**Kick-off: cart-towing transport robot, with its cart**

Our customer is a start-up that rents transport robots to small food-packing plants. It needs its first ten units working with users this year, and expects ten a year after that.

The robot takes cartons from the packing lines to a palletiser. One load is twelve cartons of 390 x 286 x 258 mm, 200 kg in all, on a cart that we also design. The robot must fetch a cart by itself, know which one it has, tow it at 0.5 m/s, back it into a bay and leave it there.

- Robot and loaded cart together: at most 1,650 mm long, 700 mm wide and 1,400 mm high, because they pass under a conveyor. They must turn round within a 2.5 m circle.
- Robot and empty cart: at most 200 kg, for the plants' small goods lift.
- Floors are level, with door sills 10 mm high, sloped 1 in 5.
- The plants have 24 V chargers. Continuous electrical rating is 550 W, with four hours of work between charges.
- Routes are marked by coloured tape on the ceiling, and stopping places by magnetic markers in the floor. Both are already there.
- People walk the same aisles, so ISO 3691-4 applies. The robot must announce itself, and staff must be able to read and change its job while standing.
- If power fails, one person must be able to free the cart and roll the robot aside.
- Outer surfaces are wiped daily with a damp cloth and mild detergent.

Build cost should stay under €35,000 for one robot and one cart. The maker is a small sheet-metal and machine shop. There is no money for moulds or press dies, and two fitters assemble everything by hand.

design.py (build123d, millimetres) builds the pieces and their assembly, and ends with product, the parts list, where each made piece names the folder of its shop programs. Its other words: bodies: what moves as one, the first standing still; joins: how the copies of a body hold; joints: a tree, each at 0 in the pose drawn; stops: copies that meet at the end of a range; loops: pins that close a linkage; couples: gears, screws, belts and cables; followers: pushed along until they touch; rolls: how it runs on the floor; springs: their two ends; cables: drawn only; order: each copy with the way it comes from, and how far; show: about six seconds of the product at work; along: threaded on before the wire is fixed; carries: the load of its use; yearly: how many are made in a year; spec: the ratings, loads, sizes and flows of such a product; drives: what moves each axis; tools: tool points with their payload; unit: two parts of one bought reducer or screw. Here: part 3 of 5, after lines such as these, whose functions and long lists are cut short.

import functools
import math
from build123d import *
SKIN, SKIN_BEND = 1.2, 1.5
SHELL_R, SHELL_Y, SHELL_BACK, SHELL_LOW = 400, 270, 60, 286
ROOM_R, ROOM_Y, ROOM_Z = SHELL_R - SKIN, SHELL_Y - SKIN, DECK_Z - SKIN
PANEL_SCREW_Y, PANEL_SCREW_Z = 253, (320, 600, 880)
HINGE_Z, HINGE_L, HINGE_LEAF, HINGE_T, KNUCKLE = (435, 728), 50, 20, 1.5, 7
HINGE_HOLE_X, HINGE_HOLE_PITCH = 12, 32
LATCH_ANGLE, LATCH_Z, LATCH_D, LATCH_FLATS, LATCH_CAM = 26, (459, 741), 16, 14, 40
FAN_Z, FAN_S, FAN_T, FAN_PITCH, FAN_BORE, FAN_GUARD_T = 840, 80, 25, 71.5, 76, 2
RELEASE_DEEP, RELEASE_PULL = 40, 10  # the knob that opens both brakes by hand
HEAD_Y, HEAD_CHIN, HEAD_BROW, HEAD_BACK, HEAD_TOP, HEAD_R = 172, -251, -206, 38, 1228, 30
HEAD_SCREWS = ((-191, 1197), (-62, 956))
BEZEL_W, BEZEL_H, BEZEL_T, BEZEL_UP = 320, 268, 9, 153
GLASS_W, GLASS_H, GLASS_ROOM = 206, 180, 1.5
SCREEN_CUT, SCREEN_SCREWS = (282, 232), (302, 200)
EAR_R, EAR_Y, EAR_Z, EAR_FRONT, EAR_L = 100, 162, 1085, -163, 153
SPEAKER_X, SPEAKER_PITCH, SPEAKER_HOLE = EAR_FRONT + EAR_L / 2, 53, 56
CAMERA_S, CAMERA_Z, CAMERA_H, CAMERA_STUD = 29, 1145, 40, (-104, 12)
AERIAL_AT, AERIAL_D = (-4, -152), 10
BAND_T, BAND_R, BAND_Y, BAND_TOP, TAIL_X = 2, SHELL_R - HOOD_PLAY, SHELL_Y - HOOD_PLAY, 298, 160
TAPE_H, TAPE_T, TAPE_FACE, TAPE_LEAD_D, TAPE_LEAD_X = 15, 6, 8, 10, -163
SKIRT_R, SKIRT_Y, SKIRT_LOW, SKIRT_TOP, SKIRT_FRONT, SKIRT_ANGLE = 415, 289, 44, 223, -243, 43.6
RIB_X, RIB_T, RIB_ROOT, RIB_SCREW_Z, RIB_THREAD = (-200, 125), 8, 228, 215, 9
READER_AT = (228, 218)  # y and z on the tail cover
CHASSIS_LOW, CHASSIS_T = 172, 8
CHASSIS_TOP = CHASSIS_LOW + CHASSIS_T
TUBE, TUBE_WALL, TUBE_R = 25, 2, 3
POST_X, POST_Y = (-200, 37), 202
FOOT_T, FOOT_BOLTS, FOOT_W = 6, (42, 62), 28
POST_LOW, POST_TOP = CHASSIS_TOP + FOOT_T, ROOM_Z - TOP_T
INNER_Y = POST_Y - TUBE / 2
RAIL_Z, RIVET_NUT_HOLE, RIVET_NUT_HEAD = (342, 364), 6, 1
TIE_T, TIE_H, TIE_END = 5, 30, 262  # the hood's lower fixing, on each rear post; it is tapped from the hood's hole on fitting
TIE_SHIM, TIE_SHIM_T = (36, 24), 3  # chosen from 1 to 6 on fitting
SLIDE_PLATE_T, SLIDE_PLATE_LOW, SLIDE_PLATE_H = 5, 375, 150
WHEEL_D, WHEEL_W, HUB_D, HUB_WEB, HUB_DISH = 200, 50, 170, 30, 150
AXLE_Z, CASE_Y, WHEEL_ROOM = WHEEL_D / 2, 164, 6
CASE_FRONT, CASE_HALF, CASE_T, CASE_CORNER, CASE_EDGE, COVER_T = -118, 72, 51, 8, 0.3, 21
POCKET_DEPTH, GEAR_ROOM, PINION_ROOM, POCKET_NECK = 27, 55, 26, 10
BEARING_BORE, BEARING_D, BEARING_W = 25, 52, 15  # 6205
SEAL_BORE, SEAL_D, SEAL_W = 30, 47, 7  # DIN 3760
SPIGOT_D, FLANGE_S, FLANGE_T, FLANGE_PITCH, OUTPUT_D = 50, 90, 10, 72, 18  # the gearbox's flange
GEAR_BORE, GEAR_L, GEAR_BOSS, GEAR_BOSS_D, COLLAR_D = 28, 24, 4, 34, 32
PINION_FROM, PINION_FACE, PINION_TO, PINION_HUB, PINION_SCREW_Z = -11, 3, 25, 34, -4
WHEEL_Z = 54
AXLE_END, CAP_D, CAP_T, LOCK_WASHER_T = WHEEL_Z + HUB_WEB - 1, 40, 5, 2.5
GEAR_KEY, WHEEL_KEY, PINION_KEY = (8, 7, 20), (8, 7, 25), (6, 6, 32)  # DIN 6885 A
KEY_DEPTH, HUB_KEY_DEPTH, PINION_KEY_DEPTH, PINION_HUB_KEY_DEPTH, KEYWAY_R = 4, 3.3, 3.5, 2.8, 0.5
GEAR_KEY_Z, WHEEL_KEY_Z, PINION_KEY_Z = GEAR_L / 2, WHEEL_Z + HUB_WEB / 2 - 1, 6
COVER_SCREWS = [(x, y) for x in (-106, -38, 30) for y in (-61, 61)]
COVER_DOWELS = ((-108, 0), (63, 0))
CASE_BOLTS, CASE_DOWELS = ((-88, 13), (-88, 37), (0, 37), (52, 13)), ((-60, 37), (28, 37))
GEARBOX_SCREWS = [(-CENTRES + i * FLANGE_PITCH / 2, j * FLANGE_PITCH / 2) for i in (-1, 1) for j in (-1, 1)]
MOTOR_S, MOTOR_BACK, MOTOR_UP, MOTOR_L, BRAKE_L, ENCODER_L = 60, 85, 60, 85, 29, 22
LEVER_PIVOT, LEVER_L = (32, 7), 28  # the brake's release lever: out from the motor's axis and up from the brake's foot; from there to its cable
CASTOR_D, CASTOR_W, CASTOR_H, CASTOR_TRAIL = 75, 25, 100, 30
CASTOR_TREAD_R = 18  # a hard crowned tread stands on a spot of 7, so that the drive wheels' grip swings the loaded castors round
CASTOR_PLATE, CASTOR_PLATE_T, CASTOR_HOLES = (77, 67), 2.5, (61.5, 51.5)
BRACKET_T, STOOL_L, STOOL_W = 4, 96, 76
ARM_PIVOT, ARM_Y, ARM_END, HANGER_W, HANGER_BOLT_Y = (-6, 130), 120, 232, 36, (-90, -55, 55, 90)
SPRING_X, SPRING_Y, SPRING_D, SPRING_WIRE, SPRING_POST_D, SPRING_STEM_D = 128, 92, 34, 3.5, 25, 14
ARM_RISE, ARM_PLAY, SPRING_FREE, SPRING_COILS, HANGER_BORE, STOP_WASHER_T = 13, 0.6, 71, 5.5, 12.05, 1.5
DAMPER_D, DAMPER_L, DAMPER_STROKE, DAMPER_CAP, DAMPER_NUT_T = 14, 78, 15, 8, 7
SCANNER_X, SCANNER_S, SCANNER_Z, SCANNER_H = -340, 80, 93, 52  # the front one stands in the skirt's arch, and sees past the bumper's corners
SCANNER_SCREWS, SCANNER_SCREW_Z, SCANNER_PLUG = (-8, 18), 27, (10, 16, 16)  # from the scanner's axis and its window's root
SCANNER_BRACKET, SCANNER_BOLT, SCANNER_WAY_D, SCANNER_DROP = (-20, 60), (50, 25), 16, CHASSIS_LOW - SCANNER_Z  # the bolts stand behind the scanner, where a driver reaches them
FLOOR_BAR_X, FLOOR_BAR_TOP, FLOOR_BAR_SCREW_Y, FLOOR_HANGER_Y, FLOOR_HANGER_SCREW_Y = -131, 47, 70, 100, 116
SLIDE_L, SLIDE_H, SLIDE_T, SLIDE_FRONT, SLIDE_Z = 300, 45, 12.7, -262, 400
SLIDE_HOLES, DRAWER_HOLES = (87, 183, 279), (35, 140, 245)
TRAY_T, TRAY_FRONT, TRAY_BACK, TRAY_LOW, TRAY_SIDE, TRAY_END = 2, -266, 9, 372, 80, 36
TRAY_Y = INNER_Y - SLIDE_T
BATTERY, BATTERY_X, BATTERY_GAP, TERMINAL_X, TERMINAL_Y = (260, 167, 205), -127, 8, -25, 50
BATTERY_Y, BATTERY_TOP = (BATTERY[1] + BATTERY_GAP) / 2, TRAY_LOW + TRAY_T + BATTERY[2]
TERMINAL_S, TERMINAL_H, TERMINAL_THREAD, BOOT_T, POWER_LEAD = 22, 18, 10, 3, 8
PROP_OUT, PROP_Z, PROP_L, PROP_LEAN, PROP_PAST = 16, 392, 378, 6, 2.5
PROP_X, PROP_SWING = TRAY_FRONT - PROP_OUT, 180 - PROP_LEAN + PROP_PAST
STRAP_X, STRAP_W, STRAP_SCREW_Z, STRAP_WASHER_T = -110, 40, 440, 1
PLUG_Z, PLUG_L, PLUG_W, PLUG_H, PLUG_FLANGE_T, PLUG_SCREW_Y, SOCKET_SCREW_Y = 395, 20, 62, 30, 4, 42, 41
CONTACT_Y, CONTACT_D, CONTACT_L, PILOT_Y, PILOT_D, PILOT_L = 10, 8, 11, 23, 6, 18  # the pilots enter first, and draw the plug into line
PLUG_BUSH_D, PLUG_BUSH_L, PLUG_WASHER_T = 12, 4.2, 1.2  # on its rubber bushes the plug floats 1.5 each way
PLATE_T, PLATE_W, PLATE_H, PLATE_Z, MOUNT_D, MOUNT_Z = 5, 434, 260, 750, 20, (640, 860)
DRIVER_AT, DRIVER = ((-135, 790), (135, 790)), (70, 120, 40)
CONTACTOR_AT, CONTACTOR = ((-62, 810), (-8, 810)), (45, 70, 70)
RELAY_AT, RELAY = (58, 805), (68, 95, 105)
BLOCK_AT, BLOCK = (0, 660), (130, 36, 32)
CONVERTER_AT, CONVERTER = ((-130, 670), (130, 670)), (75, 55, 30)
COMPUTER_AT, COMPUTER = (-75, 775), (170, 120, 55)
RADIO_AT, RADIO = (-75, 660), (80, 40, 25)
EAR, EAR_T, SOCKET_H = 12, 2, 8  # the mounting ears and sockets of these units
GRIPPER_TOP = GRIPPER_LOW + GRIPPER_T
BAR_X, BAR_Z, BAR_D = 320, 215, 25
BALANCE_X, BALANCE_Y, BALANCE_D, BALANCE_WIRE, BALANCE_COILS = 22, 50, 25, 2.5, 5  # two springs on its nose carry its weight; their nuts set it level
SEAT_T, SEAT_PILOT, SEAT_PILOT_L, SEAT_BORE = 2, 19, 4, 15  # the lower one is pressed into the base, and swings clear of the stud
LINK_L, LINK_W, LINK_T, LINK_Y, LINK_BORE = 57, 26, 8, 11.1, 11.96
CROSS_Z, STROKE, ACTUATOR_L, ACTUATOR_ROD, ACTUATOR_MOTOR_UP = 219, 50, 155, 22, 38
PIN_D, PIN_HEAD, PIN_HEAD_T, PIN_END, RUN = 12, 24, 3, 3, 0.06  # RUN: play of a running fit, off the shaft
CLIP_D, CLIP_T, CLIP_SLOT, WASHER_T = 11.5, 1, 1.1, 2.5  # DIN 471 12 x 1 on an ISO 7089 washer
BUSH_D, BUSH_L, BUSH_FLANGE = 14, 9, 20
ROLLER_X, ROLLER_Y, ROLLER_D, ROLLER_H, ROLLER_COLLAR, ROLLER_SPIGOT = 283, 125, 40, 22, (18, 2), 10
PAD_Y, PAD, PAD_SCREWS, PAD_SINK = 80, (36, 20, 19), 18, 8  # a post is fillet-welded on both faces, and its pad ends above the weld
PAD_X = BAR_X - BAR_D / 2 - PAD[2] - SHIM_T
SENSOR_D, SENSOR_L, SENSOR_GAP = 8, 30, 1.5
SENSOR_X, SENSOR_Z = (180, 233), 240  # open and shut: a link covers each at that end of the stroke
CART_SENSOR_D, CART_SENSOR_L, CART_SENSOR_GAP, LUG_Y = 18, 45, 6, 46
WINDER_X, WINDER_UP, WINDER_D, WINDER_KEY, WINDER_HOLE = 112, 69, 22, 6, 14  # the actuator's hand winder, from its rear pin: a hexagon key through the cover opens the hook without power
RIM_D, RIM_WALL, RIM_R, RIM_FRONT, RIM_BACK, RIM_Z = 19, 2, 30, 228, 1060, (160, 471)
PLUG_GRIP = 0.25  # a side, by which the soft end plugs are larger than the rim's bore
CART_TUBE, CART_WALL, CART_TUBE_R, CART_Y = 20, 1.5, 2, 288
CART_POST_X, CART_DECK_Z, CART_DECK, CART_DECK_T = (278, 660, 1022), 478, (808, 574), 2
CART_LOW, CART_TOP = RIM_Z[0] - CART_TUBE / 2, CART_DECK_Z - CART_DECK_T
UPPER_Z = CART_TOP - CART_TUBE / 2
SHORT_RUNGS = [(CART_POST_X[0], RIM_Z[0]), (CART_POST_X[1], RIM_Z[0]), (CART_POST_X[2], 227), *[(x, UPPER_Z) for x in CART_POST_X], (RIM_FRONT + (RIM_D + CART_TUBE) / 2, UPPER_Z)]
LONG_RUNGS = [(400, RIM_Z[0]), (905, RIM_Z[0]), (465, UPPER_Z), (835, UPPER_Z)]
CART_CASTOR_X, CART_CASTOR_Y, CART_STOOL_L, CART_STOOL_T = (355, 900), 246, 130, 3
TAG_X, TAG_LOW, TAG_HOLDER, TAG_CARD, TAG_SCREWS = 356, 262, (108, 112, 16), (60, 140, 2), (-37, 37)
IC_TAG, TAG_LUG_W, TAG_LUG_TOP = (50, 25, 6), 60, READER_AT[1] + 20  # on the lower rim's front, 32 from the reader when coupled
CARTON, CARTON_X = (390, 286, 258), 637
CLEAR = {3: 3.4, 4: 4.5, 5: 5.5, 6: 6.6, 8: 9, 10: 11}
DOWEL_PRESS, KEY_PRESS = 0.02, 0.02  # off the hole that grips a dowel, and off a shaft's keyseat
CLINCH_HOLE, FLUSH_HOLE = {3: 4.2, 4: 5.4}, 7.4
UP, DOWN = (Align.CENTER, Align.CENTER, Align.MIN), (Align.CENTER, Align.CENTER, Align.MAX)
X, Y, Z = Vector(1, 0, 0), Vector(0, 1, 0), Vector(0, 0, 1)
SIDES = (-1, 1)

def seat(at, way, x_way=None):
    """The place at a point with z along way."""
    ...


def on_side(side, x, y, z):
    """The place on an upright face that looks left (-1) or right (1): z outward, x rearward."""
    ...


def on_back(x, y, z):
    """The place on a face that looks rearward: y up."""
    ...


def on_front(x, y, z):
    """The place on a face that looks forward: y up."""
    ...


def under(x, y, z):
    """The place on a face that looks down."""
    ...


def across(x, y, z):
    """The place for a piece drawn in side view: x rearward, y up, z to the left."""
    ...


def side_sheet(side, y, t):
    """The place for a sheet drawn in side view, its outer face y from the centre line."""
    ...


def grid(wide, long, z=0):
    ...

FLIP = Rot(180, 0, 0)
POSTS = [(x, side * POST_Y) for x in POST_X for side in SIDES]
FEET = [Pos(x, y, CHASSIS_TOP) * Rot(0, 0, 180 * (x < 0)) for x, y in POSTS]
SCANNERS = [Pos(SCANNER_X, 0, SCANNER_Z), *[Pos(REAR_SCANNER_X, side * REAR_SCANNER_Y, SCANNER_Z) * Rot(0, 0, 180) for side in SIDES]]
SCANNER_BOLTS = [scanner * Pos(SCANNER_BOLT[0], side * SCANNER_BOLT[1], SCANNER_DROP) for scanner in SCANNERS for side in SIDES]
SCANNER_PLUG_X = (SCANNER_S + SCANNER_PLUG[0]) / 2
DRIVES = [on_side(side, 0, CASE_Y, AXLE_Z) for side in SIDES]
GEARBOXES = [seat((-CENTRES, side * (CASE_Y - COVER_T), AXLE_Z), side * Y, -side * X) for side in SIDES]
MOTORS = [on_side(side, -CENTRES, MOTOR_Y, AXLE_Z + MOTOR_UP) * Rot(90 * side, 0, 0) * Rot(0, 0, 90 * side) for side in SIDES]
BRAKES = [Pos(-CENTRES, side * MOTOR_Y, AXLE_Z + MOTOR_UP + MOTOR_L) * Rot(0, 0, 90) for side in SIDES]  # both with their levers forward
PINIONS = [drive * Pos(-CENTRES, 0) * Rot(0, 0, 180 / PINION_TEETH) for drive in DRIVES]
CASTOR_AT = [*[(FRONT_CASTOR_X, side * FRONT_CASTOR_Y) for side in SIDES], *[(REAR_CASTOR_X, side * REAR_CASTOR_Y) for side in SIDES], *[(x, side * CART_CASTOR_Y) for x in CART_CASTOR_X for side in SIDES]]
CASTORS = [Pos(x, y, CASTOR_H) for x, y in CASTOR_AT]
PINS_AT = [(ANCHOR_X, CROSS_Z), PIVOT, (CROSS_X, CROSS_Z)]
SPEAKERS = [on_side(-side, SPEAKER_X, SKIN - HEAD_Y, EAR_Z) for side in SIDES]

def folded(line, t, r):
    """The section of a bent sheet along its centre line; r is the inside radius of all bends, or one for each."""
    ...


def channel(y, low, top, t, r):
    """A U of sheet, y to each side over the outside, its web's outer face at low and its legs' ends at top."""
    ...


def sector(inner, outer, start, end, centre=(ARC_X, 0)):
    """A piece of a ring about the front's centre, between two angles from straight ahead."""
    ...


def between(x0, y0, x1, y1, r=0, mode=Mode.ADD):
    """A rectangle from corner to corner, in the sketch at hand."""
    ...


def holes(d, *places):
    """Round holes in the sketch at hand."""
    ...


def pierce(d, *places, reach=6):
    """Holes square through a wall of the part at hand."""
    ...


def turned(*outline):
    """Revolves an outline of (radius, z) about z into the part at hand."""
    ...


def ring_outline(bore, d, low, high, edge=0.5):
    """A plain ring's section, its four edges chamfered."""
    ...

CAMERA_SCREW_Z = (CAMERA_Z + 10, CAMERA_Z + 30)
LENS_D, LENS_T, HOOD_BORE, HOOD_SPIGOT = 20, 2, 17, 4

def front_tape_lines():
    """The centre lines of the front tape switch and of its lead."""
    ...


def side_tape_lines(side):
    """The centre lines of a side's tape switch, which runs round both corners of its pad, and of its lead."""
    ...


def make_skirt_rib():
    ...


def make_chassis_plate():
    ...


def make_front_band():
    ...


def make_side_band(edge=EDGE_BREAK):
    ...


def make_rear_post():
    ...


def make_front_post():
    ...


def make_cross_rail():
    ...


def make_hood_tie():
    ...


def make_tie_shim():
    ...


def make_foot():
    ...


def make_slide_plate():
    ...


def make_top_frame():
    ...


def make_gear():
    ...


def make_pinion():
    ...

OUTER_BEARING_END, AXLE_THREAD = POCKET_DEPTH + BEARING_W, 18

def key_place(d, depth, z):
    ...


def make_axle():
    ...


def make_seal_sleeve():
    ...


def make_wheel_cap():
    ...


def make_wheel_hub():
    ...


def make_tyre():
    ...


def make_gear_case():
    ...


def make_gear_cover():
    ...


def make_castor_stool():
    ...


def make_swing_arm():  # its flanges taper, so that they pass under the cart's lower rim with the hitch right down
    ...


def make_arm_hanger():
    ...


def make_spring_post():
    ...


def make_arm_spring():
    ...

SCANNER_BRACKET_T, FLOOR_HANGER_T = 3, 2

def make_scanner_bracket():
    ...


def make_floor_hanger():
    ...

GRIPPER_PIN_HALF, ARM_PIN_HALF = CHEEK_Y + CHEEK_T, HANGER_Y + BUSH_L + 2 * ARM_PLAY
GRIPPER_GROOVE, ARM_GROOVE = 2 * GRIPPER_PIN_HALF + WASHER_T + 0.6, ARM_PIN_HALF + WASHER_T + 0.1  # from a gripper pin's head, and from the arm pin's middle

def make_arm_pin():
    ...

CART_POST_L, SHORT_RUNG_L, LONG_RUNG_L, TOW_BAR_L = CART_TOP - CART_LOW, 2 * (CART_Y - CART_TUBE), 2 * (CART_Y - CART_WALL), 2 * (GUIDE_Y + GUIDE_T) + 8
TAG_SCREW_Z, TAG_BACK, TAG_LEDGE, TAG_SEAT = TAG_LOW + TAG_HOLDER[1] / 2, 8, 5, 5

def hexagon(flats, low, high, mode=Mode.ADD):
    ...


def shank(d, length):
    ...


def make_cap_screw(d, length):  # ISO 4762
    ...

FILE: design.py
@functools.cache
def make_button_screw(d, length):  # ISO 7380
    head, high, key = {3: (5.7, 1.65, 2), 4: (7.6, 2.2, 2.5), 5: (9.5, 2.75, 3), 6: (10.5, 3.3, 4)}[d]
    with BuildPart() as screw:
        with BuildSketch(Plane.XZ):
            with BuildLine():
                Polyline((0.65 * key, high), (0, high), *shank(d, length), (head / 2, 0), (head / 2, 0.15 * high))
                RadiusArc((head / 2, 0.15 * high), (0.65 * key, high), -0.6 * head)
            make_face()
        revolve(axis=Axis.Z)
        hexagon(key, 0.4 * high, high, Mode.SUBTRACT)
    return screw.part


def make_low_screw():  # M4 x 5
    with BuildPart() as screw:
        turned(*shank(4, 5), (4, 0), (4, 0.9), (0, 0.9))
        hexagon(2, -1, 0.9, Mode.SUBTRACT)
    return screw.part


@functools.cache
def make_hex_bolt(length):  # ISO 4017 M8
    with BuildPart() as bolt:
        turned(*shank(8, length), (0, 0))
        hexagon(13, 0, 5.3)
    return bolt.part


@functools.cache
def make_nut(d, flats, high, collar=0):
    with BuildPart() as nut:
        hexagon(flats, 0, high)
        if collar:
            Cylinder(0.46 * flats, high + collar, align=UP)
        Hole(d / 2)
    return nut.part


@functools.cache
def make_washer(bore, d, t):
    with BuildPart() as washer:
        Cylinder(d / 2, t, align=UP)
        Hole(bore / 2)
    return washer.part


@functools.cache
def make_clinch_nut(d):
    body, high = {3: (6.3, 1.5), 4: (7.9, 2)}[d]
    with BuildPart() as nut:
        Cylinder(body / 2, high, align=UP)
        Cylinder(CLINCH_HOLE[d] / 2, 0.9, align=DOWN)
        Hole(d / 2)
    return nut.part


def make_rivet_nut():  # M4; the collar that setting folds out behind the wall is left off
    with BuildPart() as nut:
        turned((2, -10), (2.6, -10), (RIVET_NUT_HOLE / 2, -9.6), (RIVET_NUT_HOLE / 2, 0), (4.5, 0), (4.5, RIVET_NUT_HEAD), (2.35, RIVET_NUT_HEAD), (2.35, -5.5), (2, -5.5))
    return nut.part


@functools.cache
def make_pin(d, low, high):  # dowels, studs, threaded rods and set screws
    with BuildPart() as pin:
        turned((0, low), (0.4 * d, low), (d / 2, low + 0.1 * d), (d / 2, high - 0.1 * d), (0.4 * d, high), (0, high))
    return pin.part


@functools.cache
def make_key(width, height, length):
    with BuildPart() as key:
        with BuildSketch():
            SlotOverall(length, width)
        extrude(amount=height)
        chamfer(key.edges().group_by(Axis.Z)[0] + key.edges().group_by(Axis.Z)[-1], 0.3)
    return key.part


def make_circlip():
    with BuildPart() as ring:
        with BuildSketch():
            with Locations((0, 0.35)):
                Circle(CLIP_D / 2 + 1.45)
            between(-5, -CLIP_D / 2 - 2.6, 5, -3, 1.5)
            Circle(CLIP_D / 2, mode=Mode.SUBTRACT)
            between(-1.65, -CLIP_D, 1.65, 0, mode=Mode.SUBTRACT)
            holes(1.7, (-3.3, -6.7), (3.3, -6.7))
        extrude(amount=CLIP_T)
    return ring.part


def make_bush():
    with BuildPart() as bush:
        turned((PIN_D / 2 + 0.02, 1 - BUSH_L), (BUSH_D / 2 - 0.4, 1 - BUSH_L), (BUSH_D / 2, 1.8 - BUSH_L), (BUSH_D / 2, 0), (BUSH_FLANGE / 2, 0), (BUSH_FLANGE / 2, 1), (PIN_D / 2 + 0.02, 1))
    return bush.part


def make_inner_ring():
    with BuildPart() as ring:
        turned(*ring_outline(BEARING_BORE, 33.6, 0, BEARING_W, 0.6))
    return ring.part


def make_outer_ring():
    with BuildPart() as ring:  # with its balls and seals
        turned((16.85, 0.3), (22, 0.3), (22, 0), (BEARING_D / 2 - 0.6, 0), (BEARING_D / 2, 0.6), (BEARING_D / 2, BEARING_W - 0.6), (BEARING_D / 2 - 0.6, BEARING_W),
               (22, BEARING_W), (22, BEARING_W - 0.3), (16.85, BEARING_W - 0.3))
    return ring.part


def make_shaft_seal():
    with BuildPart() as seal:
        turned((SEAL_BORE / 2 + 1, 0), (SEAL_D / 2, 0), (SEAL_D / 2, SEAL_W), (SEAL_D / 2 - 2, SEAL_W), (SEAL_D / 2 - 2, 2), (SEAL_BORE / 2 + 3, 2), (SEAL_BORE / 2 + 3, 6), (SEAL_BORE / 2 + 1, 6), (SEAL_BORE / 2, 5))
    return seal.part


def make_grommet(hole, bore, panel, lip):
    with BuildPart() as grommet:
        turned((bore / 2, 2), (bore / 2, -panel - 2), (hole / 2, -panel - 2), (hole / 2 + lip, -panel), (hole / 2, -panel), (hole / 2, 0), (hole / 2 + 2, 0), (hole / 2 + 2, 2))
    return grommet.part


def make_rubber_mount():
    with BuildPart() as mount:
        Cylinder(MOUNT_D / 2, MOUNT_D, align=UP)
        pierce(6, (0, 0, 0), (0, 0, MOUNT_D), reach=7)
    return mount.part


# ---------------------------------------------------------------- Bought units

CASTOR_AXLE = Pos(CASTOR_TRAIL, 0, CASTOR_D / 2 - CASTOR_H) * Rot(90, 0, 0)
CASTOR_CROWN, CASTOR_HUB, FORK_T = -11.5, 32, 2.5


def make_castor_plate():
    with BuildPart() as plate:
        with BuildSketch():
            RectangleRounded(*CASTOR_PLATE, 6)
            holes(8.2, *grid(*CASTOR_HOLES))
        extrude(amount=-CASTOR_PLATE_T)
        turned((0, -CASTOR_PLATE_T), (0, -16.5), (7, -16.5), (7, -14.1), (5, -14.1), (5, -6.9), (23, -6.9), (18, -CASTOR_PLATE_T))  # upper race and king pin
    return plate.part


def make_castor_fork():
    axle = CASTOR_D / 2 - CASTOR_H
    with BuildPart() as fork:
        with BuildSketch(Plane.YZ):
            add(channel(CASTOR_HUB / 2 + FORK_T, CASTOR_CROWN, -CASTOR_H, FORK_T, 3))
        extrude(amount=CASTOR_D, both=True)
        with BuildSketch(Plane.XZ):
            Polygon((-25, CASTOR_CROWN), (-25, CASTOR_CROWN - 9), (CASTOR_TRAIL - 7, axle - 7), (CASTOR_TRAIL + 10, axle + 2), (25, CASTOR_CROWN - 9), (25, CASTOR_CROWN), align=None)
            with Locations((CASTOR_TRAIL, axle)):
                Circle(10.5)
        extrude(amount=CASTOR_D, both=True, mode=Mode.INTERSECT)
        turned((0, CASTOR_CROWN), (25, CASTOR_CROWN), (23, -7), (0, -7))  # lower race
        Cylinder(5.1, 20, align=DOWN, mode=Mode.SUBTRACT)
        with Locations(CASTOR_AXLE):
            Cylinder(4, CASTOR_HUB + 1)
        for side in SIDES:  # the axle bolt's head and nut
            with BuildSketch(Plane(CASTOR_AXLE).offset(side * (CASTOR_HUB / 2 + FORK_T))):
                RegularPolygon(6.5, 6, major_radius=False)
            extrude(amount=side * 5)
    return fork.part


def make_castor_wheel():
    half = CASTOR_W / 2
    rim = CASTOR_D / 2 - CASTOR_TREAD_R + math.sqrt(CASTOR_TREAD_R**2 - half**2)
    with BuildPart() as wheel:
        with BuildSketch(Plane(CASTOR_AXLE.position)):
            with BuildLine():
                ThreePointArc((rim, -half), (CASTOR_D / 2, 0), (rim, half))
                Polyline((rim, half), (0, half), (0, -half), (rim, -half))
            make_face()
        revolve(axis=Axis(CASTOR_AXLE.position, Y))
        pierce(50, *[CASTOR_AXLE * Pos(0, 0, s * CASTOR_W / 2) for s in SIDES], reach=7)
        with Locations(CASTOR_AXLE):
            Cylinder(9, CASTOR_HUB - 0.4)
        pierce(8.1, CASTOR_AXLE, reach=CASTOR_HUB)
    return wheel.part


def make_gearbox_case():
    upright_axis = seat((0, 0, -MOTOR_BACK), Y, X)
    with BuildPart() as case:
        with BuildSketch():
            RectangleRounded(FLANGE_S, FLANGE_S, 6)
            holes(CLEAR[6], *grid(FLANGE_PITCH, FLANGE_PITCH))
        extrude(amount=-FLANGE_T)
        Cylinder(SPIGOT_D / 2 - 0.015, 5, align=UP)
        Cylinder(33, MOTOR_BACK - MOTOR_S / 2, align=DOWN)
        with BuildSketch(Plane(upright_axis).offset(-MOTOR_S / 2)):
            RectangleRounded(MOTOR_S, MOTOR_S, 5)
        extrude(amount=MOTOR_S / 2 + MOTOR_UP)
        turned_room = ((0, 6), (0, -78), (20, -78), (20, -52), (27, -52), (27, -12), (OUTPUT_D / 2 + 0.03, -12), (OUTPUT_D / 2 + 0.03, 6))
        with BuildSketch(Plane.XZ):
            Polygon(*turned_room, align=None)
        revolve(axis=Axis.Z, mode=Mode.SUBTRACT)
        with Locations(upright_axis):
            Cylinder(14, MOTOR_UP, align=UP, mode=Mode.SUBTRACT)
    return case.part


def make_gearbox_output():  # shaft, planet carrier and bevel wheel; z as on the pinion
    with BuildPart() as output:
        r, face = OUTPUT_D / 2 - 0.01, -COVER_T
        turned((0, face - 76), (14, face - 76), (18, face - 72), (6, face - 72), (6, face - 51), (26, face - 51), (26, face - 12.1), (r, face - 12.1), (r, PINION_TO - 2), (r - 1, PINION_TO - 1), (0, PINION_TO - 1))
        with BuildSketch(Plane(key_place(OUTPUT_D, PINION_KEY_DEPTH, PINION_KEY_Z))):
            SlotOverall(PINION_KEY[2], PINION_KEY[0] - KEY_PRESS)
        extrude(amount=PINION_KEY_DEPTH, mode=Mode.SUBTRACT)
    return output.part


def make_motor_stator():
    with BuildPart() as stator:
        with BuildSketch():
            RectangleRounded(MOTOR_S, MOTOR_S, 8)
        extrude(amount=MOTOR_L)
        with Locations((MOTOR_S / 2 + 6, 0, MOTOR_L - 20)):  # keyed power socket
            Box(12, 22, 18)
        with Locations((0, 0, MOTOR_L / 2)):
            Cylinder(18, MOTOR_L - 24, mode=Mode.SUBTRACT)
        pierce(11.06, (0, 0, 0), reach=MOTOR_L)
    return stator.part

def make_motor_rotor():  # bevel pinion, magnets, brake disc and encoder disc on one shaft
    with BuildPart() as rotor:
        disc, code = MOTOR_L + 6, MOTOR_L + BRAKE_L + 8
        turned((0, -46), (8, -46), (12, -42), (12, -8), (5.5, -8), (5.5, 12.1), (17.4, 12.1), (17.4, MOTOR_L - 12.1), (5.5, MOTOR_L - 12.1), (5.5, disc), (21, disc), (21, disc + 4),
               (4, disc + 4), (4, code), (16, code), (16, code + 1.5), (0, code + 1.5))
    return rotor.part


def make_motor_brake():
    reach, up = LEVER_PIVOT
    with BuildPart() as brake:
        turned((22, 0), (28, 0), (28, BRAKE_L), (4.5, BRAKE_L), (4.5, 10.2), (22, 10.2))
        with Locations((0, -31, 18)):
            Box(12, 10, 10)
        with Locations(*[(s * 5.6, reach - 1, up) for s in SIDES]):  # the lever's ears
            Box(3, 10, 10)
        with BuildSketch(Plane.XY.offset(BRAKE_L)):  # the cable's sheath bears on this arm
            between(-6, 26, 6, reach + LEVER_L + 6)
            holes(5.2, (0, reach + LEVER_L))
        extrude(amount=-4)
        pierce(3.06, on_back(0, reach, up), reach=8)
    return brake.part


def make_brake_lever():  # along y from its pin
    with BuildPart() as lever:
        with BuildSketch(Plane.YZ):
            SlotCenterPoint((LEVER_L / 2 + 1, 0), (0, 0), 6)
        extrude(amount=4, both=True)
        with Locations(on_back(0, 0, 0)):
            Cylinder(1.5, 14)
    return lever.part


def make_motor_encoder():
    with BuildPart() as encoder:
        turned((18, 0), (24, 0), (24, ENCODER_L - 2), (22, ENCODER_L), (0, ENCODER_L), (0, 11), (18, 11))
        with Locations((28, 0, 11)):
            Box(12, 16, 10)
    return encoder.part


def make_actuator_case():  # along x from its rear pin
    end, top = ACTUATOR_L - 18, WINDER_UP
    with BuildPart() as case:
        with BuildSketch(Plane.YZ.offset(15)):
            with Locations((0, ACTUATOR_MOTOR_UP / 2)):
                SlotCenterToCenter(ACTUATOR_MOTOR_UP, 38, rotation=90)
        extrude(amount=28)
        with BuildSketch(Plane.XZ):
            Circle(12)
            between(0, -12, 15, 12)
            holes(PIN_D, (0, 0))
        extrude(amount=ACTUATOR_ROD / 2, both=True)
        with Locations(on_back(43, 0, ACTUATOR_MOTOR_UP)):
            Cylinder(17, 62, align=UP)
        with Locations(on_back(43, 0, 0)):
            Cylinder(16.5, end - 43, align=UP)
            Cylinder(ACTUATOR_ROD / 2 + 0.05, end, align=UP, mode=Mode.SUBTRACT)
        with Locations((WINDER_X, 0, top)):  # the hand winder on the motor's tail; its spindle is drawn as one with the case
            Cylinder(WINDER_D / 2, top - ACTUATOR_MOTOR_UP / 2, align=DOWN)
        with BuildSketch(Plane.XY.offset(top)):
            with Locations((WINDER_X, 0)):
                RegularPolygon(WINDER_KEY / 2, 6, major_radius=False)
        extrude(amount=-10, mode=Mode.SUBTRACT)
    return case.part


def make_actuator_rod():  # along x up to its front pin
    with BuildPart() as rod:
        with Locations(on_back(12, 0, 0)):
            Cylinder(ACTUATOR_ROD / 2, ACTUATOR_L + 12 - 43, align=DOWN)
        pierce(PIN_D, seat((0, 0, 0), Y), reach=ACTUATOR_ROD)
    return rod.part


def make_proximity_sensor():
    with BuildPart() as sensor:
        Cylinder(SENSOR_D / 2, SENSOR_L, align=UP)
    return sensor.part


def make_cart_sensor():
    with BuildPart() as sensor:
        Cylinder(CART_SENSOR_D / 2, CART_SENSOR_L, align=UP)
    return sensor.part


def make_arm_damper():  # down from the face that its rod leaves
    with BuildPart() as damper:
        Cylinder(DAMPER_D / 2, DAMPER_L, align=DOWN)
        Cylinder(2.53, 2 * DAMPER_STROKE + 2, align=DOWN, mode=Mode.SUBTRACT)
    return damper.part


def make_damper_rod():
    with BuildPart() as rod:
        turned((0, -DAMPER_STROKE), (2.5, -DAMPER_STROKE), (2.5, DAMPER_STROKE), (5.5, DAMPER_STROKE), (5.5, DAMPER_STROKE + DAMPER_CAP), (0, DAMPER_STROKE + DAMPER_CAP))
        fillet(rod.edges().group_by(Axis.Z)[-1], 4)
    return rod.part


SCANNER_HOLES = [on_side(s, x, SCANNER_S / 2, SCANNER_SCREW_Z) for s in SIDES for x in SCANNER_SCREWS]


def make_scanner_body():
    with BuildPart() as body:
        with BuildSketch():
            RectangleRounded(SCANNER_S, SCANNER_S, 10)
        extrude(amount=SCANNER_H)
        with Locations((SCANNER_PLUG_X, 0, SCANNER_SCREW_Z)):  # keyed socket
            Box(*SCANNER_PLUG, align=UP)
        pierce(5, *SCANNER_HOLES, reach=9)
    return body.part


def make_scanner_window():
    with BuildPart() as window:
        turned((0, 0), (0, -40), (26, -40), (28, -37), (33, 0))
    return window.part


def make_floor_sensor():
    with BuildPart() as bar:
        Box(20, 180, 22, align=DOWN)
        pierce(4, *[(0, s * FLOOR_BAR_SCREW_Y, 0) for s in SIDES], reach=8)
    return bar.part


def make_ribbon(line):  # a tape switch or a sponge strip, as it stands in its slot
    with BuildPart() as ribbon:
        with BuildSketch():
            SlotArc(line, TAPE_T)
        extrude(amount=TAPE_H / 2, both=True)
    return ribbon.part


def slide_rail(height, low, high, web_low, start, end):
    with BuildPart() as rail:
        with BuildSketch(Plane.YZ.offset(start)):
            between(-height / 2, low, height / 2, high)
            between(3 - height / 2, *((low + 1.2, height / 2 - 3, high) if web_low else (low, height / 2 - 3, high - 2.5)), mode=Mode.SUBTRACT)
        extrude(amount=end - start)
    return rail.part


RAIL_STOP = 4


def rail_stop(x, low, high):
    with Locations(*[(x + RAIL_STOP / 2, s * 9, low) for s in SIDES]):
        Box(RAIL_STOP, 5, high - low, align=UP)


def make_fixed_rail():
    with BuildPart() as rail:
        add(slide_rail(SLIDE_H, 0, 11, True, 0, SLIDE_L))
        pierce(CLEAR[4], *[(x, 0, 0) for x in SLIDE_HOLES])
        rail_stop(0, 1.2, 3.6)
    return rail.part


def make_middle_rail():
    with BuildPart() as rail:
        add(slide_rail(SLIDE_H - 6.1, 3.8, 11.5, True, 0, SLIDE_L))
        pierce(10, *[(x, 0, 4) for x in SLIDE_HOLES])
        rail_stop(SLIDE_L / 2 + RAIL_STOP, 1.4, 3.8)
        rail_stop(0, 5, 8)
    return rail.part


def make_drawer_rail():
    with BuildPart() as rail:
        add(slide_rail(SLIDE_H - 12.2, 5.1, SLIDE_T, False, 0, SLIDE_L))
        pierce(10, *[(x, 0, SLIDE_T) for x in SLIDE_HOLES])
        pierce(4, *[(x, 0, SLIDE_T) for x in DRAWER_HOLES])
        rail_stop(SLIDE_L / 2 + RAIL_STOP, 5.5, SLIDE_T - 2.5)
    return rail.part


TERMINALS = [Pos(TERMINAL_X - BATTERY_X, s * TERMINAL_Y, BATTERY[2]) for s in SIDES]


def make_battery():
    with BuildPart() as battery:
        with BuildSketch():
            RectangleRounded(*BATTERY[:2], 8)
        extrude(amount=BATTERY[2])
        chamfer(battery.edges().group_by(Axis.Z)[0], 2)
        with Locations(*[(s * BATTERY[0] / 2, 0, BATTERY[2] - 25) for s in SIDES]):  # grips to lift it by
            Box(44, 90, 26, mode=Mode.SUBTRACT)
        with Locations(*TERMINALS):
            Box(TERMINAL_S, TERMINAL_S, TERMINAL_H, align=UP)
        pierce(6, *[terminal * Pos(0, 0, TERMINAL_H) for terminal in TERMINALS], reach=TERMINAL_THREAD)
    return battery.part


def make_battery_spacer():
    with BuildPart() as strip:
        Box(BATTERY[0] - 20, BATTERY_GAP, 20, align=UP)
    return strip.part


def make_terminal_boot():  # its lead leaves along x; the lug and bolt under it are left off
    with BuildPart() as boot:
        with BuildSketch():
            RectangleRounded(TERMINAL_S + 2 * BOOT_T, TERMINAL_S + 2 * BOOT_T, BOOT_T)
        extrude(amount=TERMINAL_H + BOOT_T)
        Box(TERMINAL_S - 2 * PLUG_GRIP, TERMINAL_S - 2 * PLUG_GRIP, TERMINAL_H, align=UP, mode=Mode.SUBTRACT)
        pierce(POWER_LEAD + 0.5, on_back(TERMINAL_S / 2, 0, TERMINAL_H / 2))
    return boot.part


FUSE_END = TERMINAL_S / 2 + BOOT_T


def make_fuse_holder():  # it caps the plus post, so that no lead is without the fuse
    with BuildPart() as holder:
        with BuildSketch():
            between(-45, -FUSE_END, FUSE_END, FUSE_END, BOOT_T)
        extrude(amount=TERMINAL_H + 10)
        Box(TERMINAL_S + 0.4, TERMINAL_S + 0.4, TERMINAL_H, align=UP, mode=Mode.SUBTRACT)
        with Locations((0, 0, TERMINAL_H + 10)):
            CounterBoreHole(CLEAR[6] / 2, 5.5, 10 - BOOT_T)
    return holder.part


def make_battery_plug():  # the live half: its contacts lie sunk in its body
    with BuildPart() as plug:
        Box(PLUG_W, PLUG_H, PLUG_L, align=UP)
        Box(2 * PLUG_SCREW_Y + 20, PLUG_H, PLUG_FLANGE_T, align=UP)
        pierce(PLUG_BUSH_D, *[(s * PLUG_SCREW_Y, 0, 0) for s in SIDES])
        pierce(CONTACT_D + 0.1, *[(s * CONTACT_Y, 0, PLUG_L) for s in SIDES], reach=CONTACT_L + 2)
        with Locations(*[(s * PILOT_Y, 0, PLUG_L) for s in SIDES]):
            CounterSinkHole(PILOT_D / 2 + 0.1, PILOT_D / 2 + 2, PILOT_L + 1, 60)
    return plug.part


SOCKET_LOW, SOCKET_HIGH = RAIL_Z[1] + TUBE / 2 + RIVET_NUT_HEAD, 34


def make_battery_socket():  # the half that is dead while the drawer is out
    front, z = TRAY_BACK + PLUG_L - POST_X[1], PLUG_Z - SOCKET_LOW
    with BuildPart() as socket:
        with BuildSketch():
            between(front, -PLUG_W / 2, 12, PLUG_W / 2)
        extrude(amount=SOCKET_HIGH)
        with BuildSketch():
            between(front, -SOCKET_SCREW_Y - 8, -front, SOCKET_SCREW_Y + 8, 3)
            holes(CLEAR[4], *[(0, s * SOCKET_SCREW_Y) for s in SIDES])
        extrude(amount=4)
        for y, d, length, nose in ((CONTACT_Y, CONTACT_D, CONTACT_L, 2), (PILOT_Y, PILOT_D, PILOT_L, 4)):
            with Locations(*[on_front(front, s * y, z) for s in SIDES]):
                Cylinder(d / 2, length - nose, align=UP)
                with Locations((0, 0, length - nose)):
                    Cone(d / 2, d / 2 - nose / 2, nose, align=UP)
    return socket.part


def eared_box(size, fins=0, sockets=()):
    """An electrical unit on two ears, with its cooling fins and its keyed sockets: x, y, width, height."""
    width, height, deep = size
    with BuildPart() as unit:
        with BuildSketch():
            RectangleRounded(width, height, 2)
        extrude(amount=deep)
        with BuildSketch():
            RectangleRounded(min(width, 30), height + 2 * EAR, 3)
            holes(CLEAR[4], *[(0, s * (height + EAR) / 2) for s in SIDES])
        extrude(amount=EAR_T)
        if fins:
            with Locations((0, 0, deep)):
                with GridLocations(8, 0, fins, 1):
                    Box(4, height / 2, 12, mode=Mode.SUBTRACT)
        for x, y, w, h in sockets:
            with Locations((x, y, deep)):
                Box(w, h, SOCKET_H, align=UP)
    return unit.part


def make_servo_driver():
    return eared_box(DRIVER, 7, [(0, s * 46, 60, 14) for s in SIDES])


def make_contactor():
    return eared_box(CONTACTOR, 0, [(0, s * 24, 38, 14) for s in SIDES])


def make_safety_relay():
    return eared_box(RELAY, 0, [(0, s * 34, 62, 18) for s in SIDES])


def make_terminal_block():
    return eared_box(BLOCK, 0, [(x, 0, 12, 26) for x in range(-56, 57, 16)])


def make_converter():
    return eared_box(CONVERTER, 5, [(s * 29, 0, 10, 30) for s in SIDES])


def make_computer():
    with BuildPart() as computer:
        add(eared_box(COMPUTER, 19, [(0, -46, 150, 14)]))
        with Locations(*[(s * 42, (COMPUTER[1] + SOCKET_H) / 2, COMPUTER[2] / 2) for s in SIDES]):
            Box(64, SOCKET_H, 14)
    return computer.part


def make_radio():
    return eared_box(RADIO, 0, [(s * 25, 0, 16, 14) for s in SIDES])


def make_fan_frame():
    with BuildPart() as frame:
        with BuildSketch():
            RectangleRounded(FAN_S, FAN_S, 4)
            holes(FAN_BORE, (0, 0))
            holes(4.3, *grid(FAN_PITCH, FAN_PITCH))
        extrude(amount=FAN_T)
        Cylinder(17, 3, align=UP)
        Cylinder(2, 12, align=UP)
        for turn in (0, 90):
            Box(FAN_S - 1, 4, 3, rotation=(0, 0, turn), align=UP)
    return frame.part


def make_fan_rotor():
    with BuildPart() as rotor:
        with Locations((0, 0, 14)):
            Cylinder(17, 21)
            with PolarLocations(26, 7):
                Box(20, 20, 1.2, rotation=(50, 0, 0))
        Cylinder(2.03, 12.1, align=UP, mode=Mode.SUBTRACT)
    return rotor.part


def make_fan_guard():
    with BuildPart() as guard:
        with BuildSketch():
            RectangleRounded(FAN_S, FAN_S, 4)
            holes(4.3, *grid(FAN_PITCH, FAN_PITCH))
            for r in range(13, FAN_BORE // 2, 7):
                for start in range(6, 360, 90):
                    add(sector(r - 2.5, r + 2.5, start, start + 78, (0, 0)), mode=Mode.SUBTRACT)
        extrude(amount=FAN_GUARD_T)
    return guard.part


def panel_part(d, high, deep, thread=22):
    """The body of a part that a ring nut holds in a panel's hole."""
    with BuildPart() as body:
        Cylinder(d / 2, high, align=UP)
        chamfer(body.edges().group_by(Axis.Z)[-1], 1)
        Cylinder(thread / 2, deep, align=DOWN)
    return body.part


def make_main_switch():
    with BuildPart() as switch:
        add(panel_part(56, 10, 36))
        Box(12, 48, 30, align=UP)
    return switch.part


def make_charge_socket():
    with BuildPart() as socket:
        add(panel_part(32, 10, 26))
        with Locations((0, 0, 10)):
            with PolarLocations(6, 3):
                Cylinder(2, 16, mode=Mode.SUBTRACT)
    return socket.part


def make_reset_button():
    with BuildPart() as button:
        add(panel_part(29, 8, 30))
        Cylinder(10.5, 12, align=UP)
    return button.part


def make_tag_reader():
    return panel_part(64, 18, 20)


def make_release_body():
    with BuildPart() as body:
        add(panel_part(30, 8, RELEASE_DEEP))
        Hole(4.05)
    return body.part


def make_release_knob():
    with BuildPart() as knob:
        turned((0, -RELEASE_DEEP), (4, -RELEASE_DEEP), (4, 8), (6, 8), (6, 22), (17, 26), (17, 34), (0, 34))
        fillet(knob.edges().group_by(Axis.Z)[-1], 4)
    return knob.part


def make_stop_body():
    with BuildPart() as body:
        add(panel_part(29.5, 8, 13))
        with Locations((0, 0, 8)):
            Cylinder(9.05, 12, mode=Mode.SUBTRACT)
    return body.part


def make_stop_head():
    with BuildPart() as head:
        turned((0, 7), (9, 7), (9, 13), (15, 13), (15, 26), (0, 26))
        fillet(head.edges().group_by(Axis.Z)[-1], 8)
    return head.part


def make_stop_contacts():
    with BuildPart() as contacts:
        with Locations((0, 0, -13)):
            Box(29.5, 29.5, 6, align=DOWN)
            with GridLocations(10, 0, 2, 1):
                Box(9.7, 38, 30, align=DOWN)
    return contacts.part


def hinge_leaf(side, knuckles):
    """A leaf about the line of its screws, the pin lying towards side."""
    pitch, pin = HINGE_L / 5, side * HINGE_HOLE_X
    with BuildPart() as leaf:
        with BuildSketch():
            between(pin - side * (KNUCKLE / 2 + 0.3), -HINGE_L / 2, pin - side * HINGE_LEAF, HINGE_L / 2, 1.5)
            for k in knuckles:
                between(pin, (k - 0.5) * pitch + 0.1, 0, (k + 0.5) * pitch - 0.1)
            holes(4.3, *[(0, s * HINGE_HOLE_PITCH / 2) for s in SIDES])
        extrude(amount=HINGE_T)
        with Locations(*[seat((pin, k * pitch, KNUCKLE / 2), Y) for k in knuckles]):
            Cylinder(KNUCKLE / 2, pitch - 0.2)
        with Locations(seat((pin, 0, KNUCKLE / 2), Y)):
            Cylinder(2 if side < 0 else 2.03, HINGE_L - 0.2, mode=Mode.ADD if side < 0 else Mode.SUBTRACT)
    return leaf.part


def make_fixed_leaf():
    return hinge_leaf(-1, (-2, 0, 2))


def make_door_leaf():
    return hinge_leaf(1, (-1, 1))


def make_latch_barrel():
    with BuildPart() as barrel:
        add(panel_part(20, 3, 12, LATCH_D))
        Hole(4.05)
        with Locations(*[(0, s * (LATCH_FLATS / 2 + 1), 0) for s in SIDES]):
            Box(LATCH_D, 2, 12, align=DOWN, mode=Mode.SUBTRACT)
    return barrel.part


def make_latch_knob():
    with BuildPart() as knob:
        turned((0, -14), (4, -14), (4, 3.1), (5, 3.1), (5, 11), (9, 12), (9, 19), (7, 21), (0, 21))
    return knob.part


def make_latch_cam():
    bear = math.sqrt((ROOM_R - SKIN) ** 2 - LATCH_CAM**2) - SHELL_R  # the back of the door stop
    with BuildPart() as cam:
        with BuildSketch(Plane.XZ):
            add(folded([(7, -13.1), (-17, -13.1), (-22, bear - 1), (-LATCH_CAM, bear - 1)], 2, 1))
        extrude(amount=6, both=True)
        Cylinder(LATCH_CAM, 40, mode=Mode.INTERSECT)
        Hole(4)
    return cam.part


def make_screen_case():
    with BuildPart() as case:
        with BuildSketch():
            RectangleRounded(2 * HEAD_Y - 6, BEZEL_H + 26, 3)
        extrude(amount=2)
        with BuildSketch():
            RectangleRounded(BEZEL_W, BEZEL_H, 5)
        extrude(amount=BEZEL_T)
        chamfer(case.edges().group_by(Axis.Z)[-1], 2)
        with BuildSketch(Plane.XY.offset(BEZEL_T)):
            Rectangle(GLASS_W + 6, GLASS_H + 6)
        with BuildSketch(Plane.XY.offset(BEZEL_T - 3)):
            Rectangle(GLASS_W, GLASS_H)
        loft(mode=Mode.SUBTRACT)
        with Locations((0, 0, BEZEL_T - 5)):
            Box(GLASS_W + 2 * GLASS_ROOM, GLASS_H + 2 * GLASS_ROOM, 2, align=UP, mode=Mode.SUBTRACT)
        with BuildSketch():
            RectangleRounded(SCREEN_CUT[0] - 2, SCREEN_CUT[1] - 2, 4)
        extrude(amount=-42)
        pierce(4, *grid(*SCREEN_SCREWS))
    return case.part


def make_screen_glass():
    with BuildPart() as glass:
        with Locations((0, 0, BEZEL_T - 5)):
            Box(GLASS_W, GLASS_H, 2, align=UP)
    return glass.part


def make_camera():
    with BuildPart() as camera:
        Box(CAMERA_S, CAMERA_S, CAMERA_H, align=UP)
        with Locations((0, 0, CAMERA_H)):  # C-mount lens
            Cylinder(13, 34, align=UP)
        Cylinder(6, 10, align=DOWN)
        pierce(3, *[on_back(CAMERA_S / 2, 0, z - CAMERA_Z) for z in CAMERA_SCREW_Z])
    return camera.part


def make_camera_window():
    with BuildPart() as window:
        Cylinder(LENS_D / 2, LENS_T, align=UP)
    return window.part


def make_aerial():
    with BuildPart() as aerial:
        turned((0, -12), (AERIAL_D / 2, -12), (AERIAL_D / 2, 0), (8, 0), (8, 11), (12, 11), (12, 18), (10, 20), (0, 20))
    return aerial.part


def make_speaker():
    with BuildPart() as speaker:
        with BuildSketch():
            RectangleRounded(66, 66, 6)
            holes(3.6, *grid(SPEAKER_PITCH, SPEAKER_PITCH))
            holes(SPEAKER_HOLE, (0, 0))
        extrude(amount=2)
        turned((SPEAKER_HOLE / 2, 0), (30, 2), (18, 19), (22.5, 19), (22.5, 33), (0, 33), (0, 10), (8, 14))
    return speaker.part


def make_rim_plug():
    r, bore = RIM_D / 2, RIM_D / 2 - RIM_WALL
    with BuildPart() as plug:
        turned((0, -12), (bore - 1, -12), (bore + PLUG_GRIP, -10), (bore + PLUG_GRIP, -2), (bore - 0.5, -2), (bore - 0.5, 0), (r, 0), (r, 1.5), (r - 1.5, 3), (0, 3))
    return plug.part


def make_tag_card():
    with BuildPart() as card:
        with BuildSketch():
            RectangleRounded(*TAG_CARD[:2], 5)
        extrude(amount=TAG_CARD[2])
    return card.part


def make_ic_tag():
    with BuildPart() as tag:
        with BuildSketch():
            RectangleRounded(*IC_TAG[:2], 4)
        extrude(amount=IC_TAG[2])
    return tag.part


def make_carton():
    with BuildPart() as carton:
        Box(CARTON[0] - 1, CARTON[1] - 1, CARTON[2], align=UP)
        fillet(carton.edges(), 4)
        with Locations((0, 0, CARTON[2])):  # where the flaps meet
            Box(CARTON[0], 2, 3, mode=Mode.SUBTRACT)
    return carton.part


# ---------------------------------------------------------------- Assembly

HERE = Location()
BEARINGS = [drive * Pos(0, 0, z) for drive in DRIVES for z in (-BEARING_W, POCKET_DEPTH)]
CASTOR_BOLTS = [castor * p for castor in CASTORS for p in grid(*CASTOR_HOLES)]
ROBOT_CASTORS = 4
PINS = [seat((x, -GRIPPER_PIN_HALF - 0.1, z), Y, X) for x, z in PINS_AT]
ROLLER_PINS = [Pos(ROLLER_X, side * ROLLER_Y, GRIPPER_TOP) for side in SIDES]
GROOVES = [*[pin * Pos(0, 0, GRIPPER_GROOVE) for pin in PINS], *[on_side(side, ARM_PIVOT[0], ARM_GROOVE, ARM_PIVOT[1]) for side in SIDES]]
SENSORS = [on_side(side, x, LINK_Y + LINK_T + SENSOR_GAP, SENSOR_Z) for side, x in zip(SIDES, SENSOR_X)]
CART_SENSOR = on_front(BAR_X - BAR_D / 2 - CART_SENSOR_GAP, LUG_Y, BAR_Z)
BALANCERS = [Pos(BALANCE_X, side * BALANCE_Y, GRIPPER_TOP + SEAT_T) for side in SIDES]
ARM_SPRINGS = [Pos(SPRING_X, side * SPRING_Y, CASTOR_H) for side in SIDES]
DAMPER = Pos(SPRING_X, 0, CHASSIS_LOW - DAMPER_STROKE - DAMPER_CAP)
PADS = [on_back(PAD_X, side * PAD_Y, BAR_Z) for side in SIDES]
EARS = [seat((SPEAKER_X, side * EAR_Y, EAR_Z), X, -side * Y) for side in SIDES]
SPEAKER_HOLES = [speaker * p for speaker in SPEAKERS for p in grid(SPEAKER_PITCH, SPEAKER_PITCH)]
HEAD_HOLES = [on_side(side, x, HEAD_Y, z) for side in SIDES for x, z in HEAD_SCREWS]
PANEL_HOLES = [on_back(SHELL_BACK, side * PANEL_SCREW_Y, z) for side in SIDES for z in PANEL_SCREW_Z[1:]]
READER = on_back(TAIL_X, *READER_AT)
FAN_HOLES = [on_back(SHELL_BACK, 0, FAN_Z) * p for p in grid(FAN_PITCH, FAN_PITCH)]
STRAP_HOLES = [on_side(side, STRAP_X, TRAY_Y + TRAY_T, STRAP_SCREW_Z) for side in SIDES]
PLUG_HOLES = [on_back(TRAY_BACK, side * PLUG_SCREW_Y, PLUG_Z) for side in SIDES]
PROP = across(PROP_X, 0, PROP_Z) * Rot(0, 0, PROP_LEAN)
BATTERIES = [Pos(BATTERY_X, side * BATTERY_Y, TRAY_LOW + TRAY_T) for side in SIDES]
SOCKET_HOLES = [Pos(POST_X[1], side * SOCKET_SCREW_Y, SOCKET_LOW + 4) for side in SIDES]
FUSE, *BOOTS = [place * Rot(0, 0, turn) for place, turn in zip([battery * terminal for battery in BATTERIES for terminal in TERMINALS], (0, 90, -90, 0))]
TAG = across(TAG_X, -CART_Y, TAG_SCREW_Z)
TUBE_ENDS = [
    *[on_side(side, x, LONG_RUNG_L / 2, z) for x, z in LONG_RUNGS for side in SIDES],
    *[on_side(side, SHORT_RUNGS[-1][0], SHORT_RUNG_L / 2, UPPER_Z) for side in SIDES],
    *[under(x, side * (CART_Y - CART_TUBE / 2), CART_LOW) for side in SIDES for x in CART_POST_X],
]
TRIM_Y = SKIRT_Y + SKIN / 2
TAG_LUG = on_front(RIM_FRONT - RIM_D / 2, READER_AT[0], 0)
MIRRORED = (FLIP, HERE)  # left and right of a piece that is the same both ways up


def behind(place, depth):
    """The place on the far face of what is so deep."""
    return place * Pos(0, 0, -depth) * FLIP


if __name__ == "__main__":
    gear, pinion, gear_case, gear_cover, carton = make_gear(), make_pinion(), make_gear_case(), make_gear_cover(), make_carton()
    castor_plate, castor_fork, castor_wheel = make_castor_plate(), make_castor_fork(), make_castor_wheel()
    m4_nut, m5_nut, m8_nut = make_nut(4, 7, 3.2, 1.8), make_nut(5, 8, 4.7, 1.5), make_nut(8, 13, 6.8, 2.4)
    front_ribbon, side_ribbon = make_ribbon(front_tape_lines()[0]), make_ribbon(side_tape_lines(1)[0])
    m4_clinch, ring_nut, bush, circlip = make_clinch_nut(4), make_washer(22, 29, 6), make_bush(), make_circlip()
    assembly = Compound(children=[
        Pos(0, 0, CHASSIS_LOW) * make_chassis_plate(),  # Chassis plate-1
        HERE * make_front_band(),  # Front band-1
        *[side_sheet(side, BAND_Y, BAND_T) * make_side_band() for side in SIDES],  # Side band
        *[face(x, 0, 0) * make_skirt_rib() for face in (on_front, on_back) for x in RIB_X],  # Skirt rib
        *[Pos(x, y, POST_LOW) * make_front_post() for x, y in POSTS[:2]],  # Front post
        *[Pos(x, y, POST_LOW) * make_rear_post() for x, y in POSTS[2:]],  # Rear post
        *[across(x, INNER_Y, z) * make_cross_rail() for x, z in zip(POST_X, RAIL_Z)],  # Cross rail
        *[foot * make_foot() for foot in FEET],  # Foot
        *[side_sheet(side, INNER_Y + SLIDE_PLATE_T, SLIDE_PLATE_T) * make_slide_plate() for side in SIDES],  # Slide plate
        *[on_back(POST_X[1] + (TUBE + TIE_T) / 2, 0, PANEL_SCREW_Z[0]) * Rot(0, 0, turn) * make_hood_tie() for turn in (180, 0)],  # Hood tie
        *[on_back(POST_X[1] + TUBE / 2 + TIE_T + TIE_SHIM_T / 2, 0, PANEL_SCREW_Z[0]) * Rot(0, 0, turn) * make_tie_shim() for turn in (180, 0)],  # Tie shim
        Pos(0, 0, POST_TOP) * make_top_frame(),  # Top frame-1
        *[foot * Pos(x, 0, FOOT_T) * make_cap_screw(8, 16) for foot in FEET for x in FOOT_BOLTS],  # Foot screw

        *[drive * gear_case for drive in DRIVES],  # Gear case
        *[drive * gear_cover for drive in DRIVES],  # Gear cover
        *[drive * make_axle() for drive in DRIVES],  # Axle
        *[drive * gear for drive in DRIVES],  # Gear
        *[place * pinion for place in PINIONS],  # Pinion
        *[place * make_inner_ring() for place in BEARINGS],  # Inner ring
        *[place * make_outer_ring() for place in BEARINGS],  # Outer ring
        *[drive * under(0, 0, CASE_T) * make_shaft_seal() for drive in DRIVES],  # Shaft seal
        *[drive * Pos(0, 0, OUTER_BEARING_END) * make_seal_sleeve() for drive in DRIVES],  # Seal sleeve
        *[drive * Pos(0, 0, WHEEL_Z) * make_wheel_hub() for drive in DRIVES],  # Wheel hub
        *[drive * Pos(0, 0, WHEEL_Z) * make_tyre() for drive in DRIVES],  # Tyre
        *[drive * Pos(0, 0, WHEEL_Z + HUB_WEB) * make_wheel_cap() for drive in DRIVES],  # Wheel cap
        *[drive * Pos(0, 0, WHEEL_Z + HUB_WEB + CAP_T) * make_washer(8.7, 13.5, LOCK_WASHER_T) for drive in DRIVES],  # Lock washer
        *[drive * Pos(0, 0, WHEEL_Z + HUB_WEB + CAP_T + LOCK_WASHER_T) * make_cap_screw(8, 20) for drive in DRIVES],  # Wheel screw
        *[drive * key_place(GEAR_BORE, KEY_DEPTH, GEAR_KEY_Z) * make_key(*GEAR_KEY) for drive in DRIVES],  # Gear key
        *[drive * key_place(BEARING_BORE, KEY_DEPTH, WHEEL_KEY_Z) * make_key(*WHEEL_KEY) for drive in DRIVES],  # Wheel key

        *[place * key_place(OUTPUT_D, PINION_KEY_DEPTH, PINION_KEY_Z) * make_key(*PINION_KEY) for place in PINIONS],  # Pinion key
        *[place * on_back(OUTPUT_D / 2 - PINION_KEY_DEPTH + PINION_KEY[1] + 5, 0, PINION_SCREW_Z) * make_pin(5, -5, 0) for place in PINIONS],  # Set screw
        *[drive * under(x, y, -COVER_T) * make_cap_screw(6, 35) for drive in DRIVES for x, y in COVER_SCREWS],  # Cover screw
        *[drive * Pos(x, y, -10) * make_pin(6, 0, 20) for drive in DRIVES for x, y in COVER_DOWELS],  # Cover dowel
        *[place * make_gearbox_case() for place in GEARBOXES],  # Gearbox case
        *[place * make_gearbox_output() for place in PINIONS],  # Gearbox output
        *[place * make_motor_stator() for place in MOTORS],  # Motor stator
        *[place * make_motor_rotor() for place in MOTORS],  # Motor rotor
        *[place * make_motor_brake() for place in BRAKES],  # Motor brake
        *[place * Pos(0, *LEVER_PIVOT) * make_brake_lever() for place in BRAKES],  # Brake lever
        *[place * Pos(0, 0, MOTOR_L + BRAKE_L) * make_motor_encoder() for place in MOTORS],  # Motor encoder
        *[drive * under(x, y, -COVER_T - FLANGE_T) * make_cap_screw(6, 20) for drive in DRIVES for x, y in GEARBOX_SCREWS],  # Gearbox screw
        *[Pos(x, side * (CASE_Y + z), CHASSIS_TOP) * make_cap_screw(8, 20) for side in SIDES for x, z in CASE_BOLTS],  # Case screw
        *[Pos(x, side * (CASE_Y + z), CHASSIS_TOP - 20) * make_pin(8, 0, 20) for side in SIDES for x, z in CASE_DOWELS],  # Case dowel

        *[castor * castor_plate for castor in CASTORS],  # Castor plate
        *[castor * castor_fork for castor in CASTORS],  # Castor fork
        *[castor * castor_wheel for castor in CASTORS],  # Castor wheel
        *[behind(hole, CASTOR_PLATE_T) * make_hex_bolt(20) for hole in CASTOR_BOLTS],  # Castor bolt
        *[hole * Pos(0, 0, BRACKET_T if n < 4 * ROBOT_CASTORS else CART_STOOL_T) * m8_nut for n, hole in enumerate(CASTOR_BOLTS)],  # Castor nut
        *[Pos(x, y, 0) * make_castor_stool() for x, y in CASTOR_AT[:2]],  # Castor stool
        HERE * make_arm_hanger(),  # Arm hanger-1
        *[under(ARM_PIVOT[0], y, CHASSIS_LOW - BRACKET_T) * make_cap_screw(8, 12) for y in HANGER_BOLT_Y],  # Hanger screw
        HERE * make_swing_arm(),  # Swing arm-1
        *[behind(on_side(side, ARM_PIVOT[0], ARM_Y, ARM_PIVOT[1]), BRACKET_T) * bush for side in SIDES],  # Arm bush
        across(ARM_PIVOT[0], 0, ARM_PIVOT[1]) * make_arm_pin(),  # Arm pin-1
        *[place * Pos(0, 0, BRACKET_T) * make_arm_spring() for place in ARM_SPRINGS],  # Arm spring
        *[place * make_spring_post() for place in ARM_SPRINGS],  # Spring post
        *[place * FLIP * make_washer(6.4, 30, STOP_WASHER_T) for place in ARM_SPRINGS],  # Stop washer
        *[behind(place, STOP_WASHER_T) * make_cap_screw(6, 80) for place in ARM_SPRINGS],  # Post screw
        DAMPER * make_arm_damper(),  # Arm damper-1
        DAMPER * make_damper_rod(),  # Damper rod-1
        *[Pos(SPRING_X, 0, z) * make_nut(DAMPER_D, 21, DAMPER_NUT_T) for z in (CASTOR_H + BRACKET_T, CASTOR_H - DAMPER_NUT_T)],  # Damper nut

        *[scanner * make_scanner_bracket() for scanner in SCANNERS],  # Scanner bracket
        *[scanner * make_scanner_body() for scanner in SCANNERS],  # Scanner body
        *[scanner * make_scanner_window() for scanner in SCANNERS],  # Scanner window
        *[behind(bolt, SCANNER_BRACKET_T) * make_cap_screw(6, 10) for bolt in SCANNER_BOLTS],  # Bracket screw
        *[behind(scanner * Pos(SCANNER_PLUG_X, 0, SCANNER_DROP), SCANNER_BRACKET_T) * make_grommet(SCANNER_WAY_D, SCANNER_WAY_D - 4, SCANNER_BRACKET_T, 0.6) for scanner in SCANNERS],  # Scanner grommet
        *[scanner * hole * Pos(0, 0, SCANNER_BRACKET_T) * make_cap_screw(5, 10) for scanner in SCANNERS for hole in SCANNER_HOLES],  # Scanner screw
        Pos(FLOOR_BAR_X, 0, 0) * make_floor_hanger(),  # Floor hanger-1
        Pos(FLOOR_BAR_X, 0, FLOOR_BAR_TOP) * make_floor_sensor(),  # Floor sensor-1
